**Background**

Research laboratories use magnetic beads to pull cells, DNA or proteins out of samples in 5 mL tubes. They need a small magnetic separation rack that holds four tubes on the bench, in a hood or in a cold room, without power. The sample touches only the disposable tube and the pipette tip.

We make laboratory equipment in small series. We have CNC turning and milling, sheet-metal work and 3D printing in house. Suppliers provide castings, mouldings, extrusions, rubber, magnets, fasteners and surface finishing.

**Goals**

- Take four round-bottom 12 x 75 mm polystyrene tubes, 12.0 to 12.4 mm in diameter, with a 0.9 mm wall and a mass of 2.5 g. Some have a gate mark on the tip.
- Keep tube centres at least 20 mm apart and rims at least 10 mm above the rack, for gloved fingers.
- Gather 1 µm beads from up to 3.5 mL within 5 minutes, on one side of the tube, so that a pipette tip can reach the bottom.
- Let the user read the liquid level from 0.2 to 5 mL.
- Let one hand insert or remove a tube without lifting or tipping the rack.
- Keep a tube with 5 mL in place when the rack is tipped 120 degrees to pour.

**Constraints**

- Footprint at most 80 x 50 mm; empty mass at most 400 g.
- A hand may rest on the middle of the top with 50 N.
- Use and storage from -40 to 80 °C.
- Wiped with water and 70% ethanol; never autoclaved. Spills on the top must wipe off, with no openings there except at the tubes.
- 500 racks a year. Parts and assembly should cost at most 80 dollars a rack.

## Design

## What the tubes ask for

A tube with 5 mL weighs about 7.5 g, or 0.074 N. The grip must exceed that when the rack is tipped, yet stay low enough for one-handed removal. The rack's own weight sets that upper limit, so grip and body material belong together.

The inside radius of a tube is 5.1 mm. At 3.5 mL the liquid stands about 45 mm above the inner bottom, so the magnet must cover roughly that height.

## Two rows back to back

| Choice | Alternative | Why it loses |
|---|---|---|
| Two rows of two, with a wall between | One row of four | At the 20 mm minimum pitch, the holes span 3 x 20 + 13 = 73 mm. That leaves 3.5 mm at each end of an 80 mm rack, so the screws must go behind the row. No magnet has a partner behind it. |
| Two 4 mm magnets per pair of tubes | One 11.2 mm magnet through the wall | Stronger, but it uses 40% more magnet, and full-height openings would cut the wall into separate pieces. |
| Sprung clips | Plain holes | Tubes fall out when the rack is tipped. |
| Sprung clips | Rubber rings | They centre the tube instead of pressing it toward the magnet, and they cover the liquid level. |

The rack is a base, a central wall, a clip plate and a top plate. It measures 70 x 40 x 73 mm. Tube centres are 23.5 mm apart along the rack and 24.5 mm across it. The sides are open, so each tube is in view between the plates.

## Getting the field into the liquid

Each tube gets a stock N48H block, 50 x 8 x 4 mm, magnetised through its thickness. It starts at the top of the base and reaches the 4.1 mL level. The tube's round end curves away from the magnet's lower end, which should leave the bottom free for a pipette tip.

The pole face lies 0.15 mm behind the back of the tube hole, so a tube does not rub on the plating. With the tube's slight lean, the gap to its straight wall is 0.2 to 0.65 mm.

For a remanence of 1.38 T, the block formula is B = (Br/π)[atan(ab/(2z√(4z² + a² + b²))) − the same term at z + 4 mm], with a = 50 and b = 8 mm. At mid-height, just inside a 12 mm tube, z is 1.35 mm. One magnet gives 0.27 T there and its partner adds 0.06 T, a total of 0.33 T.

The partners attract through the web, 3.2 mm apart, which pulls both into their channels. Each magnet rests on two lands, with a silicone bed 0.5 mm deep between them and 0.2 mm of silicone at each side. Over a 60 K change from room temperature, each magnet end moves about 24 × 10⁻⁶ × 25 × 60 = 0.036 mm against the aluminium. Soft silicone takes this in shear.

## Clips that hold, but let go

Two curved fingers press each tube against the back of its hole. They are acetal, 0.8 mm thick and 3 mm high. A thin curved strip gives EI/(1.5r³) = 2,800 × 0.128/(1.5 × 7.3³) = 0.6 N/mm, and the thicker pads raise this to an estimated 0.7 N/mm.

| Tube | Spread of each finger | Force of each finger | Bending stress, force × 7.3 mm / 0.32 mm³ |
|---|---|---|---|
| 12.0 mm | 0.85 mm | 0.6 N | 14 MPa |
| 12.4 mm | 1.2 mm | 0.85 N | 19 MPa |

The tube rubs on both fingers and on the back of the hole, so the contact forces add up to about 3.8 times one finger's force. With an assumed friction of 0.3 to 0.35, a tube slides at 0.7 N at the loosest and breaks away at 1.1 N at the tightest.

## Why the body is aluminium

The finished rack weighs about 330 g. A pull at a tube 12.25 mm from the centreline tips it about the far feet, 14.5 mm on the other side. The limit is 3.24 × 14.5/26.75 = 1.75 N, above the 1.1 N breakaway.

The three body parts hold about 99 cm³ of metal. In a plastic of 1 g/cm³ the rack would weigh about 160 g and tip at 0.9 N. In stainless steel the body alone would weigh nearly 800 g, twice the allowed mass. At room temperature, aluminium 6061-T6 meets both limits, does not disturb the field and can be anodised against wiping.

## Parts and processes at 500 a year

| Piece | Material | Process | What the process asks of the shape |
|---|---|---|---|
| Base | Aluminium 6061-T6, anodised | Milled from flat bar, two set-ups | 90-degree seats and straight counterbores |
| Wall | Aluminium 6061-T6, anodised | Milled from both faces, drilled from both ends | Channels that run right through |
| Top plate | Aluminium 6061-T6, anodised | Milled from flat bar, two set-ups | Relief open at front and back; slots 2.5 mm wide |
| Clip plate | Acetal (POM) | Milled from sheet, one set-up | 2.2 mm gaps for a 2 mm cutter |
| 4 magnets | NdFeB N48H, nickel plated | Bought | Plain stock blocks |
| 2 screws M3 x 60, 4 dowels 3 x 12 | Stainless steel 304 | Bought | Catalogue sizes |
| 4 feet | EPDM | Bought | Shallow round recesses |

At 500 a year, tooling does not pay. The wall has a nearly constant section and could be extruded, but 500 walls need only about 25 m, or 70 kg, a year. That is a small order to carry a die, and the magnet channels would still need finishing. A moulded clip plate is estimated at 6 dollars with its share of the mould, against 4 dollars milled.

## A top without screw heads

Two screws rise from counterbores in the base, pass through the wall and enter blind threads in the top plate. The 60 mm length is used up by 5 mm of base, 50.5 mm of wall and 4.5 mm of thread.

The top plate's thick ends stand on the wall. A 50 mm long relief between them takes the clip plate. Relief and clip plate are both 3.2 mm, so the nominal fit has neither gap nor squeeze. The fingers are 0.2 mm lower and stay free.

Two dowels at each end of the wall align the parts. They are staggered by 3 mm, so the clip plate fits only with its lead-ins up. One of its dowel holes is a slot, which takes up the plate's growth with heat.

## Order of assembly

1. Press the two lower dowels into the wall and set it on the base.
2. Press in the upper dowels.
3. Check polarity, spread the silicone and lay in the magnets, standing on the base.
4. Add the clip plate, then the top plate.
5. Drive the screws from below while the silicone is wet.
6. Stick on the feet.

## Check against the brief

| Target | Verdict |
|---|---|
| Four tubes, 12.0 to 12.4 mm | Met: 13 mm holes; the 90-degree seats centre both sizes and leave 3 mm under the tip for a gate mark |
| Centres 20 mm apart | Met: 23.5 mm at the closest |
| Rims 10 mm proud | Met: 12 mm |
| 1 µm beads from 3.5 mL in 5 minutes | To be tested |
| Pipette tip reaches the bottom | To be tested: the magnet acts from the wall side only and ends 3 mm above the tube's tip |
| Level readable from 0.2 to 5 mL | Met: 0.2 mL stands 2 mm above the base; slots show the level within the top plate, and the 3.2 mm gap between fingertips shows it within the clip plate; 5 mL stands at most 0.8 mm above the top |
| One-handed use | To be tested: 1.1 N estimated, 1.75 N tips the rack |
| Tube stays in at 120 degrees | To be tested: 0.7 N estimated grip against 0.074 N |
| Footprint 80 x 50 mm | Met: 70 x 40 mm |
| Mass 400 g | Met: about 330 g |
| 50 N on the top | Met: 25 N × 13.25 mm over the 11.5 x 6.3 mm section between holes gives about 4 MPa, and even three times that at a hole's edge is far below the 240 MPa yield strength; the feet see 0.38 MPa with the rack's weight, which at a soft 2 MPa modulus squeezes them 0.4 mm of the 1 mm they stand proud |
| -40 to 80 °C | To be tested: the materials bear it, but the clips grip less when hot and more when cold. Before release, compare the grip at 80 °C, also after long storage with tubes in, with 0.074 N, and the breakaway at -40 °C with 1.75 N |
| Ethanol wiping | Met by aluminium, acetal, EPDM, silicone and stainless steel, and by the magnets while their nickel plating is unbroken; not shown for the feet's adhesive, which must be specified for ethanol |
| Top wipes clean | Met: only tube holes and their viewing slots open in it |
| 80 dollars | Not costed; stock magnets, catalogue fasteners and no tooling serve it, but parts must be quoted and assembly timed before release |

I accept these weak spots:

- Liquid above the 4.1 mL level clears late.
- Conical 16 to 17 mm tubes do not fit.
- Bleach attacks the anodising and the acetal.
- The rim in front of each hole is only about 1.5 mm thick beside its slot and can dent in a fall.
- Spills that run into a seat need a swab.

design.py (build123d, millimetres) builds the pieces and their assembly, and ends with product, the parts list, where each made piece names the folder of its shop programs. Its other words: bodies: what moves as one, the first standing still; joins: how the copies of a body hold; joints: a tree, each at 0 in the pose drawn; holds_by: the pair that keeps a setting, or hand, or load; loose: taken away before the rest moves; stops: copies that meet at the end of a range; followers: pushed along until they touch; order: each copy with the way it comes from, and how far; show: about six seconds of the product at work; tube: a soft hose that may be pinched shut; prop: only held or worked on; limbs: a latch, tab or flap that bends as part of its piece; carries: the load of its use; yearly: how many are made in a year; spec: the ratings, loads, sizes and flows of such a product.

FILE: design.py
"""Magnetic bead separation rack for four 5 mL round-bottom tubes (12 x 75)."""
from build123d import *


# Outline of both plates
LENGTH, WIDTH, CORNER_R, EDGE_R = 70, 40, 10, 1

# Tube places
PITCH_X, PITCH_Y = 23.5, 24.5
HOLE_D = 13  # 12x75 tube hole

# Base
BASE_T = 12
SEAT_D, SEAT_ANGLE = 11, 90  # takes the round end of a 12x75 tube
DIMPLE_D, DIMPLE_DEPTH = 6, 6

# Bar magnets; they stand on the base, and each back-to-back pair pulls itself onto the floors of its channels
MAGNET_L, MAGNET_W, MAGNET_R = 50, 8, 0.4
MAGNET_T = 4
SET_BACK = 0.15  # of the pole face behind the hole's wall, so that tubes don't rub on the plating

# Neutral-cure silicone holds them; its thick bed takes the 0.04 mm that their ends move between -40 and 80 C
BED_W, BED_DEPTH, SIDE_GAP, HEAD_ROOM = 6, 0.5, 0.2, 0.5

# Wall
WALL_L, WALL_T, WALL_R = 68, 21, 4
WALL_H, CHANNEL_W = MAGNET_L + HEAD_ROOM, MAGNET_W + 2 * SIDE_GAP
WEB_T = PITCH_Y - HOLE_D - 2 * (SET_BACK + MAGNET_T)

# Clip plate; two fingers press each tube against the back of its ring and of its hole, which lie flush
RING_D, FINGER_H, CLIP_LEAD_IN = 13.8, 3, 0.5
RING_SHIFT = (RING_D - HOLE_D) / 2
PAD_R, PAD_OFFSET, PAD_BLEND_R = 12, 7.6, 2  # grips a 12x75 tube; the pads' arc is centred this far toward the wall
FINGER_GAP, FINGER_TIP_R = 3.2, 1
FINGER_T, ROOT_ANGLE = 0.8, 15  # a spring of 0.7 N/mm
GUARD_GAP = 2.2  # the plate stands round each finger and stops it if it is snagged
CLIP_L, CLIP_W, CLIP_T = 48, 35, 3.2  # clamped on the wall; the fingers are lower, and stay free
GAP_R = RING_D / 2 + FINGER_T + GUARD_GAP / 2
DOWEL_SLOT_L = 3.7  # takes up the plate's growth with heat

# Top plate
TOP_T = 9.5
RELIEF_L, RELIEF_DEPTH, STEP_R = 50, CLIP_T, 1
SLOT_W, LIP_R = 2.5, 0.6

# Two ISO 4762 M3 screws from below; they enter 4.5, and the full thread is 5.5 deep behind the tap's lead
SCREW_D, SCREW_L, SCREW_SPAN = 3, 60, 58
HEAD_D, HEAD_H, KEY_AF, KEY_DEPTH = 5.5, 3, 2.5, 1.6
CLEARANCE_D, WALL_BORE_D, COUNTERBORE_D, COUNTERBORE_DEPTH = 3.4, 4.5, 6.5, 7
THREAD_PITCH, TAP_DEPTH, TAP_DRILL_DEPTH = 0.5, 7, 8
TAP_DRILL_D = SCREW_D - THREAD_PITCH

# Two ISO 2338 m6 dowels in each end of the wall, pressed home until their chamfer meets the end of the reamed bore
DOWEL_D, DOWEL_L, DOWEL_CHAMFER, DOWEL_SINK = 3, 12, 0.3, 5
DOWEL_SPAN, DOWEL_STAGGER = 40, 3  # staggered, so that the clip plate fits only with its lead-ins up
DOWEL_PRESS_D, DOWEL_PILOT_D, DOWEL_PILOT_DEPTH = 2.98, 2.8, 5.5
DOWEL_SLIP_D, DOWEL_SLIP_DEPTH = 3.1, 8
DOWEL_PRESS_DEPTH = DOWEL_SINK - DOWEL_CHAMFER + (DOWEL_D - DOWEL_PILOT_D) / 2

# Stick-on feet
FOOT_D, FOOT_SOLE_D, FOOT_H, FOOT_SPAN_X, FOOT_SPAN_Y = 8, 6.7, 2, 52, 29
RECESS_D, RECESS_DEPTH = 8.5, 1

# 12x75 tube, which the rack only holds; the seat centres its end, and the fingers lean it on the back of its hole
TUBE_R, TUBE_L, TUBE_WALL = 6, 75, 0.9
TUBE_SINK, TUBE_LEAN = 3, 0.5  # mm into the seat, degrees toward the wall

# Levels above the bench
BASE_Z = FOOT_H - RECESS_DEPTH
WALL_Z = BASE_Z + BASE_T
TOP_Z = WALL_Z + WALL_H
HEIGHT = TOP_Z + TOP_T

STANDING = (Align.CENTER, Align.CENTER, Align.MIN)
HANGING = (Align.CENTER, Align.CENTER, Align.MAX)


def grid(span_x, span_y=0):
    """Two places on the x axis, or four about the origin, front row first."""
    rows = (-span_y / 2, span_y / 2) if span_y else (0,)
    return [(x, y) for y in rows for x in (-span_x / 2, span_x / 2)]


PLACES = grid(PITCH_X, PITCH_Y)
CLIPS = [Location((x, y, 0), 180 if y < 0 else 0) for x, y in PLACES]  # +y points away from the wall
MAGNETS = grid(PITCH_X, WEB_T + MAGNET_T)
SCREWS, FEET = grid(SCREW_SPAN), grid(FOOT_SPAN_X, FOOT_SPAN_Y)
DOWELS = [(way * DOWEL_SPAN / 2, way * DOWEL_STAGGER / 2) for way in (-1, 1)]  # looking at either end of the wall
DOWELS_TURNED = [(x, -y) for x, y in DOWELS]  # looking at the face that meets it
TUBE_PLACE = Location((*PLACES[0], WALL_Z - TUBE_SINK + TUBE_R), (-TUBE_LEAN, 0, 0))


def make_base():
    with BuildPart() as base:
        with BuildSketch():
            RectangleRounded(LENGTH, WIDTH, CORNER_R)
        extrude(amount=BASE_T)
        fillet(base.edges().filter_by(Plane.XY), EDGE_R)
        with Locations(Plane.XY.offset(BASE_T)):
            with Locations(PLACES):
                CounterSinkHole(DIMPLE_D / 2, SEAT_D / 2, DIMPLE_DEPTH - DIMPLE_D / 2, SEAT_ANGLE)
                with Locations((0, 0, DIMPLE_D / 2 - DIMPLE_DEPTH)):
                    Sphere(DIMPLE_D / 2, mode=Mode.SUBTRACT)
            with Locations(DOWELS_TURNED):
                Hole(DOWEL_SLIP_D / 2, DOWEL_SLIP_DEPTH)
        with Locations(-Plane.XY):
            with Locations(SCREWS):
                CounterBoreHole(CLEARANCE_D / 2, COUNTERBORE_D / 2, COUNTERBORE_DEPTH)
            with Locations(FEET):
                Hole(RECESS_D / 2, RECESS_DEPTH)
    return base.part


def make_wall():
    with BuildPart() as wall:
        with BuildSketch() as section:
            RectangleRounded(WALL_L, WALL_T, WALL_R)
            with Locations(PLACES):  # flutes that clear the tubes
                Circle(HOLE_D / 2, mode=Mode.SUBTRACT)
            fillet(section.vertices().filter_by(lambda v: abs(v.X) < PITCH_X), EDGE_R)
            with Locations(grid(PITCH_X, WEB_T + WALL_T)):  # magnet channels, with a bed for the silicone
                Rectangle(CHANNEL_W, WALL_T, mode=Mode.SUBTRACT)
                Rectangle(BED_W, WALL_T + 2 * BED_DEPTH, mode=Mode.SUBTRACT)
            with Locations(SCREWS):
                Circle(WALL_BORE_D / 2, mode=Mode.SUBTRACT)
        extrude(amount=WALL_H)
        with Locations(-Plane.XY, Plane.XY.offset(WALL_H)), Locations(DOWELS):
            Hole(DOWEL_PRESS_D / 2, DOWEL_PRESS_DEPTH)
            Hole(DOWEL_PILOT_D / 2, DOWEL_PILOT_DEPTH)
    return wall.part


def clip_opening():
    """Inside of one ring with its pads, about the centre of the tube's hole."""
    with BuildSketch() as opening:
        with Locations(Location((0, RING_SHIFT, 0), 90)):
            Circle(RING_D / 2)
        with Locations((0, -PAD_OFFSET)):
            Circle(PAD_R, mode=Mode.INTERSECT)
        fillet(opening.vertices(), PAD_BLEND_R)
    return opening.sketch


def clip_outline():
    opening = clip_opening()
    with BuildSketch() as cuts:  # round one pair of fingers, and between their tips
        SlotArc(CenterArc((0, RING_SHIFT), GAP_R, ROOT_ANGLE - 90, 360 - 2 * ROOT_ANGLE, mode=Mode.PRIVATE), GUARD_GAP)
        with Locations((0, RING_D / 2)):
            Rectangle(FINGER_GAP, RING_D / 2)
        add(opening)
    with BuildSketch() as outline:
        Rectangle(CLIP_L, CLIP_W)
        with Locations(CLIPS):
            with Locations((0, RING_SHIFT)):
                Circle(GAP_R)
            add(cuts.sketch, mode=Mode.SUBTRACT)
        fillet(outline.vertices().filter_by(lambda v: abs(v.Y) > CLIP_W / 2 - FINGER_TIP_R), FINGER_TIP_R)
    return outline.sketch


def make_clip_plate():
    opening, outline = clip_opening(), clip_outline()
    with BuildPart() as mouth:  # lowers one pair of fingers and leads the tube in
        with BuildSketch(Plane.XY.offset(FINGER_H - CLIP_LEAD_IN)):
            add(opening)
        extrude(amount=CLIP_LEAD_IN, taper=-45)
        with Locations((0, RING_SHIFT, FINGER_H)):
            Cylinder(GAP_R, CLIP_T, align=STANDING)
    with BuildPart() as clip:
        with BuildSketch():
            add(outline)
            with Locations(DOWELS[0]):
                Circle(DOWEL_SLIP_D / 2, mode=Mode.SUBTRACT)
            with Locations(DOWELS[1]):
                SlotOverall(DOWEL_SLOT_L, DOWEL_SLIP_D, mode=Mode.SUBTRACT)
        extrude(amount=CLIP_T)
        with Locations(CLIPS):
            add(mouth.part, mode=Mode.SUBTRACT)
    return clip.part


def make_top_plate():
    with BuildPart() as hole:  # tube hole with its rounded mouth
        with BuildSketch(Plane.XZ):
            Rectangle(HOLE_D / 2 + EDGE_R, TOP_T, align=Align.MIN)
            with Locations((HOLE_D / 2 + TOP_T, 0)):
                RectangleRounded(2 * TOP_T, 2 * TOP_T, EDGE_R, mode=Mode.SUBTRACT)
        revolve(axis=Axis.Z)
    with BuildSketch() as lands:  # the thick ends, which stand on the wall
        RectangleRounded(LENGTH, WIDTH, CORNER_R)
        Rectangle(RELIEF_L, WIDTH, mode=Mode.SUBTRACT)
        fillet(lands.vertices().filter_by(lambda v: abs(v.Y) > WIDTH / 2 - STEP_R), STEP_R)
    with BuildPart() as top:
        with BuildSketch() as slotted:
            RectangleRounded(LENGTH, WIDTH, CORNER_R)
            with Locations(grid(PITCH_X, WIDTH)):  # viewing slots
                Rectangle(SLOT_W, HOLE_D, mode=Mode.SUBTRACT)
        extrude(amount=TOP_T)
        fillet(top.edges().group_by(Axis.Z)[-1], EDGE_R)
        with Locations(PLACES):
            add(hole.part, mode=Mode.SUBTRACT)
        with BuildSketch() as lips:  # rounded where hole, slot and edge meet
            add(slotted.sketch)
            with Locations(PLACES):
                Circle(HOLE_D / 2, mode=Mode.SUBTRACT)
            fillet(lips.vertices().filter_by(lambda v: abs(abs(v.X) - PITCH_X / 2) < SLOT_W), LIP_R)
        extrude(amount=TOP_T, mode=Mode.INTERSECT)
        with BuildSketch():  # relief
            Rectangle(LENGTH, WIDTH)
            add(lands.sketch, mode=Mode.SUBTRACT)
        extrude(amount=RELIEF_DEPTH, mode=Mode.SUBTRACT)
        with Locations(-Plane.XY):
            with Locations(SCREWS):
                Hole(SCREW_D / 2, TAP_DEPTH)
                Hole(TAP_DRILL_D / 2, TAP_DRILL_DEPTH)
            with Locations(DOWELS_TURNED):
                Hole(DOWEL_SLIP_D / 2, DOWEL_SLIP_DEPTH)
    return top.part


def make_magnet():
    with BuildPart() as magnet:
        Box(MAGNET_W, MAGNET_T, MAGNET_L, align=STANDING)
        fillet(magnet.edges(), MAGNET_R)
    return magnet.part


def make_screw():
    with BuildPart() as screw:
        Cylinder(HEAD_D / 2, HEAD_H, align=STANDING)
        Cylinder(SCREW_D / 2, SCREW_L, align=HANGING)
        with BuildSketch(Plane.XY.offset(HEAD_H)):
            RegularPolygon(KEY_AF / 2, 6, major_radius=False)
        extrude(amount=-KEY_DEPTH, mode=Mode.SUBTRACT)
    return screw.part


def make_dowel():
    with BuildPart() as dowel:
        Cylinder(DOWEL_D / 2, DOWEL_L, align=STANDING)
        chamfer(dowel.edges().filter_by(GeomType.CIRCLE), DOWEL_CHAMFER)
    return dowel.part


def make_foot():
    with BuildPart() as foot:
        Cone(FOOT_SOLE_D / 2, FOOT_D / 2, FOOT_H, align=HANGING)
    return foot.part


def make_tube():
    """About the centre of its round end."""
    with BuildPart() as tube:
        Sphere(TUBE_R, arc_size2=0, align=HANGING)
        Cylinder(TUBE_R, TUBE_L - TUBE_R, align=STANDING)
        offset(amount=-TUBE_WALL, openings=tube.faces().sort_by(Axis.Z)[-1])
    return tube.part


if __name__ == "__main__":
    magnet, screw, dowel, foot = make_magnet(), make_screw(), make_dowel(), make_foot()
    dowel_pairs = (WALL_Z + DOWEL_SINK - DOWEL_L, DOWELS_TURNED), (TOP_Z - DOWEL_SINK, DOWELS)
    assembly = Compound(children=[
        Location((0, 0, BASE_Z)) * make_base(),  # Base-1
        Location((0, 0, WALL_Z)) * make_wall(),  # Wall-1
        Location((0, 0, TOP_Z)) * make_clip_plate(),  # Clip plate-1
        Location((0, 0, TOP_Z)) * make_top_plate(),  # Top plate-1
        *[Location((x, y, WALL_Z)) * magnet for x, y in MAGNETS],  # Magnet
        *[Location((x, y, z)) * dowel for z, pair in dowel_pairs for x, y in pair],  # Dowel
        *[Location((x, y, BASE_Z + COUNTERBORE_DEPTH), (180, 0, 0)) * screw for x, y in SCREWS],  # Screw
        *[Location((x, y, FOOT_H)) * foot for x, y in FEET],  # Foot
        TUBE_PLACE * make_tube(),  # Tube-1
    ])

ALUMINIUM = {"material": "aluminium 6061-T6", "finish": "anodised aluminium"}
STAINLESS = {"material": "stainless steel 304", "finish": "stainless steel"}
UP, DOWN = [0, 0, 1], [0, 0, -1]

# A 12 mm tube spreads each finger 0.8 mm (0.6 N) and rubs on both fingers and on the back of its hole.
TUBE_AXIS = list(TUBE_PLACE.z_axis.direction)
TUBE_GRIP = list((TUBE_PLACE * Pos(Z=TUBE_L - 2 * TUBE_R)).position)
STROKE, TWIST = round(HEIGHT - WALL_Z + TUBE_SINK), 180
IN_CLIP = round(WALL_H + FINGER_H + TUBE_SINK - TUBE_R)
TUBE_ACT = {"grip": "Tube-1", "at": TUBE_GRIP, "hold": "Base-1",
            "by": [[copy, "Tube-1"] for copy in ("Clip plate-1", "Top plate-1", "Base-1")], "source": "worked"}

# A finger spreads until the tube meets the wall of its hole. It bends all along, not at one pivot
PIVOT_X, PIVOT_Y, SPREAD = 6, 8.5, 14
TUBE_SPREADS = (7.2, 10)  # degrees, for tubes of 12 and 12.4


def finger(n, side):
    x, y = PLACES[n - 1]
    sx, sy = {"left": -1, "right": 1}[side], 1 if y > 0 else -1
    xs, ys = sorted((x, x + sx * GAP_R)), sorted((sy * PIVOT_Y, sy * (WIDTH / 2 + 1)))
    return {"name": f"finger {n} {side}", "of": "Clip plate-1", "range": [0, SPREAD],
            "box": [[xs[0], ys[0], -1], [xs[1], ys[1], CLIP_T + 1]],
            "at": [x + sx * PIVOT_X, sy * PIVOT_Y, FINGER_H / 2], "axis": [0, 0, -sx * sy]}


FINGERS = [finger(n, side) for n in range(1, 5) for side in ("left", "right")]
GRIPPING, IDLE = FINGERS[:2], FINGERS[2:]  # all are drawn unbent, so the tube overlaps its pair by as much as it spreads them

product = {
    "name": "Magnetic separation rack, four 5 mL round-bottom tubes 12 x 75",
    "yearly": 500,
    "pieces": {
        "Base": {"folder": "base", **ALUMINIUM},
        "Wall": {"folder": "wall", **ALUMINIUM},
        "Top plate": {"folder": "top_plate", **ALUMINIUM},
        # Natural acetal is milky and translucent, not opaque
        "Clip plate": {"folder": "clip_plate", "material": "acetal (POM)", "finish": "#e4e6e0 plastic"},
        "Magnet": {"bought": f"block magnet N48H {MAGNET_L} x {MAGNET_W} x {MAGNET_T}, magnetised through its thickness",
                   "material": "magnet NdFeB", "finish": "nickel", "grams": 12},
        "Dowel": {"bought": f"ISO2338 {DOWEL_D}x{DOWEL_L}", **STAINLESS},
        "Screw": {"bought": f"ISO4762 M{SCREW_D}x{SCREW_L}", **STAINLESS},
        "Foot": {"bought": f"FOOT {FOOT_D}x{FOOT_H}", "material": "rubber EPDM"},
        "Tube": {"bought": f"round-bottom test tube {2 * TUBE_R} x {TUBE_L}, 5 mL", "material": "PS medical",
                 "finish": "clear", "grams": 2.5, "prop": True},
    },
    "bodies": {"rack": ["Base-1"], "tube": ["Tube-1"]},
    "joins": [
        *[[f"Magnet-{n}", "Wall-1", "glue"] for n in range(1, 5)],
        *[[f"Dowel-{n}", "Wall-1", "press"] for n in range(1, 5)],
        *[[f"Foot-{n}", "Base-1", "glue"] for n in range(1, 5)],
    ],
    "order": [
        {"put": ["Wall-1"]},
        {"put": ["Dowel-1", "Dowel-2"], "from": DOWN, "travel": DOWEL_L},
        {"put": ["Base-1"], "from": DOWN, "travel": DOWEL_L},
        {"put": ["Dowel-3", "Dowel-4"], "from": UP, "travel": DOWEL_L},
        {"put": ["Magnet-1", "Magnet-2"], "from": [0, -1, 0], "travel": WALL_T},
        {"put": ["Magnet-3", "Magnet-4"], "from": [0, 1, 0], "travel": WALL_T},
        {"put": ["Clip plate-1"], "from": UP, "travel": DOWEL_L},
        {"put": ["Top plate-1"], "from": UP, "travel": DOWEL_L},
        {"put": ["Screw-1", "Screw-2"], "from": DOWN, "travel": HEIGHT},
        {"put": [f"Foot-{n}" for n in range(1, 5)], "from": DOWN, "travel": 2 * FOOT_H},
        {"put": ["Tube-1"], "from": TUBE_AXIS, "travel": TUBE_L},
    ],
    "limbs": FINGERS,
    "joints": [{"name": "tube", "type": "turn-slide", "on": "rack", "moves": "tube", "at": list(TUBE_PLACE.position),
                "axis": TUBE_AXIS, "range": [0, STROKE], "loose": True, "holds_by": ["Clip plate-1", "Tube-1"]}],
    "stops": [{"joint": "tube.slide", "at": 0, "between": ["Tube-1", "Base-1"]}],
    "followers": [{"joint": f["name"], "between": [f["name"], "Tube-1"], "toward": -1} for f in GRIPPING],
    "show": [
        *[{"move": move, "seconds": 1.5} for move in ({"tube.slide": STROKE}, {"tube.slide": 0}, {"tube.turn": TWIST})],
        *[{"move": {f["name"]: angle for f in IDLE}, "seconds": 0.4}
          for spread in TUBE_SPREADS for angle in (spread, 0)],
    ],
    "carries": [{"on": ["Top plate-1"], "newtons": 50}],  # a hand that steadies the rack
    "spec": {
        "size": [LENGTH, WIDTH, HEIGHT],
        "grams": 330,
        "mates": [["Top plate-1", "12x75 hole"]],
        "wetted": [],
        "meets": ["water", "ethanol"],
        "range_c": [-40, 80],
        "acts": [
            {"act": "tube into hole", **TUBE_ACT, "joint": "tube.slide", "from": STROKE, "to": 0,
             "curve": [[STROKE, -0.1], [IN_CLIP + 3, -0.1], [IN_CLIP + 1, 0.8], [IN_CLIP, 0.6], [0.05, 0.6], [0, 1]]},
            {"act": "twist the tube to gather the beads", **TUBE_ACT, "joint": "tube.turn", "from": 0, "to": TWIST,
             "curve": [[0, 0], [2, 5], [5, 4], [TWIST, 4]]},  # N mm
            {"act": "lift", "mate": "bench", "grip": "Top plate-1", "at": [0, 0, HEIGHT - TOP_T / 2], "by": ["weight"],
             "from": 0, "to": 100, "curve": [[0, 0], [1, 3.2], [100, 3.2]], "source": "worked"},
            {"act": "tube from hole", **TUBE_ACT, "joint": "tube.slide", "from": 0, "to": STROKE,
             "curve": [[0, 0], [0.2, 0.9], [1, 0.7], [IN_CLIP, 0.7], [IN_CLIP + 3, 0.1], [STROKE, 0.1]]},
        ],
    },
}
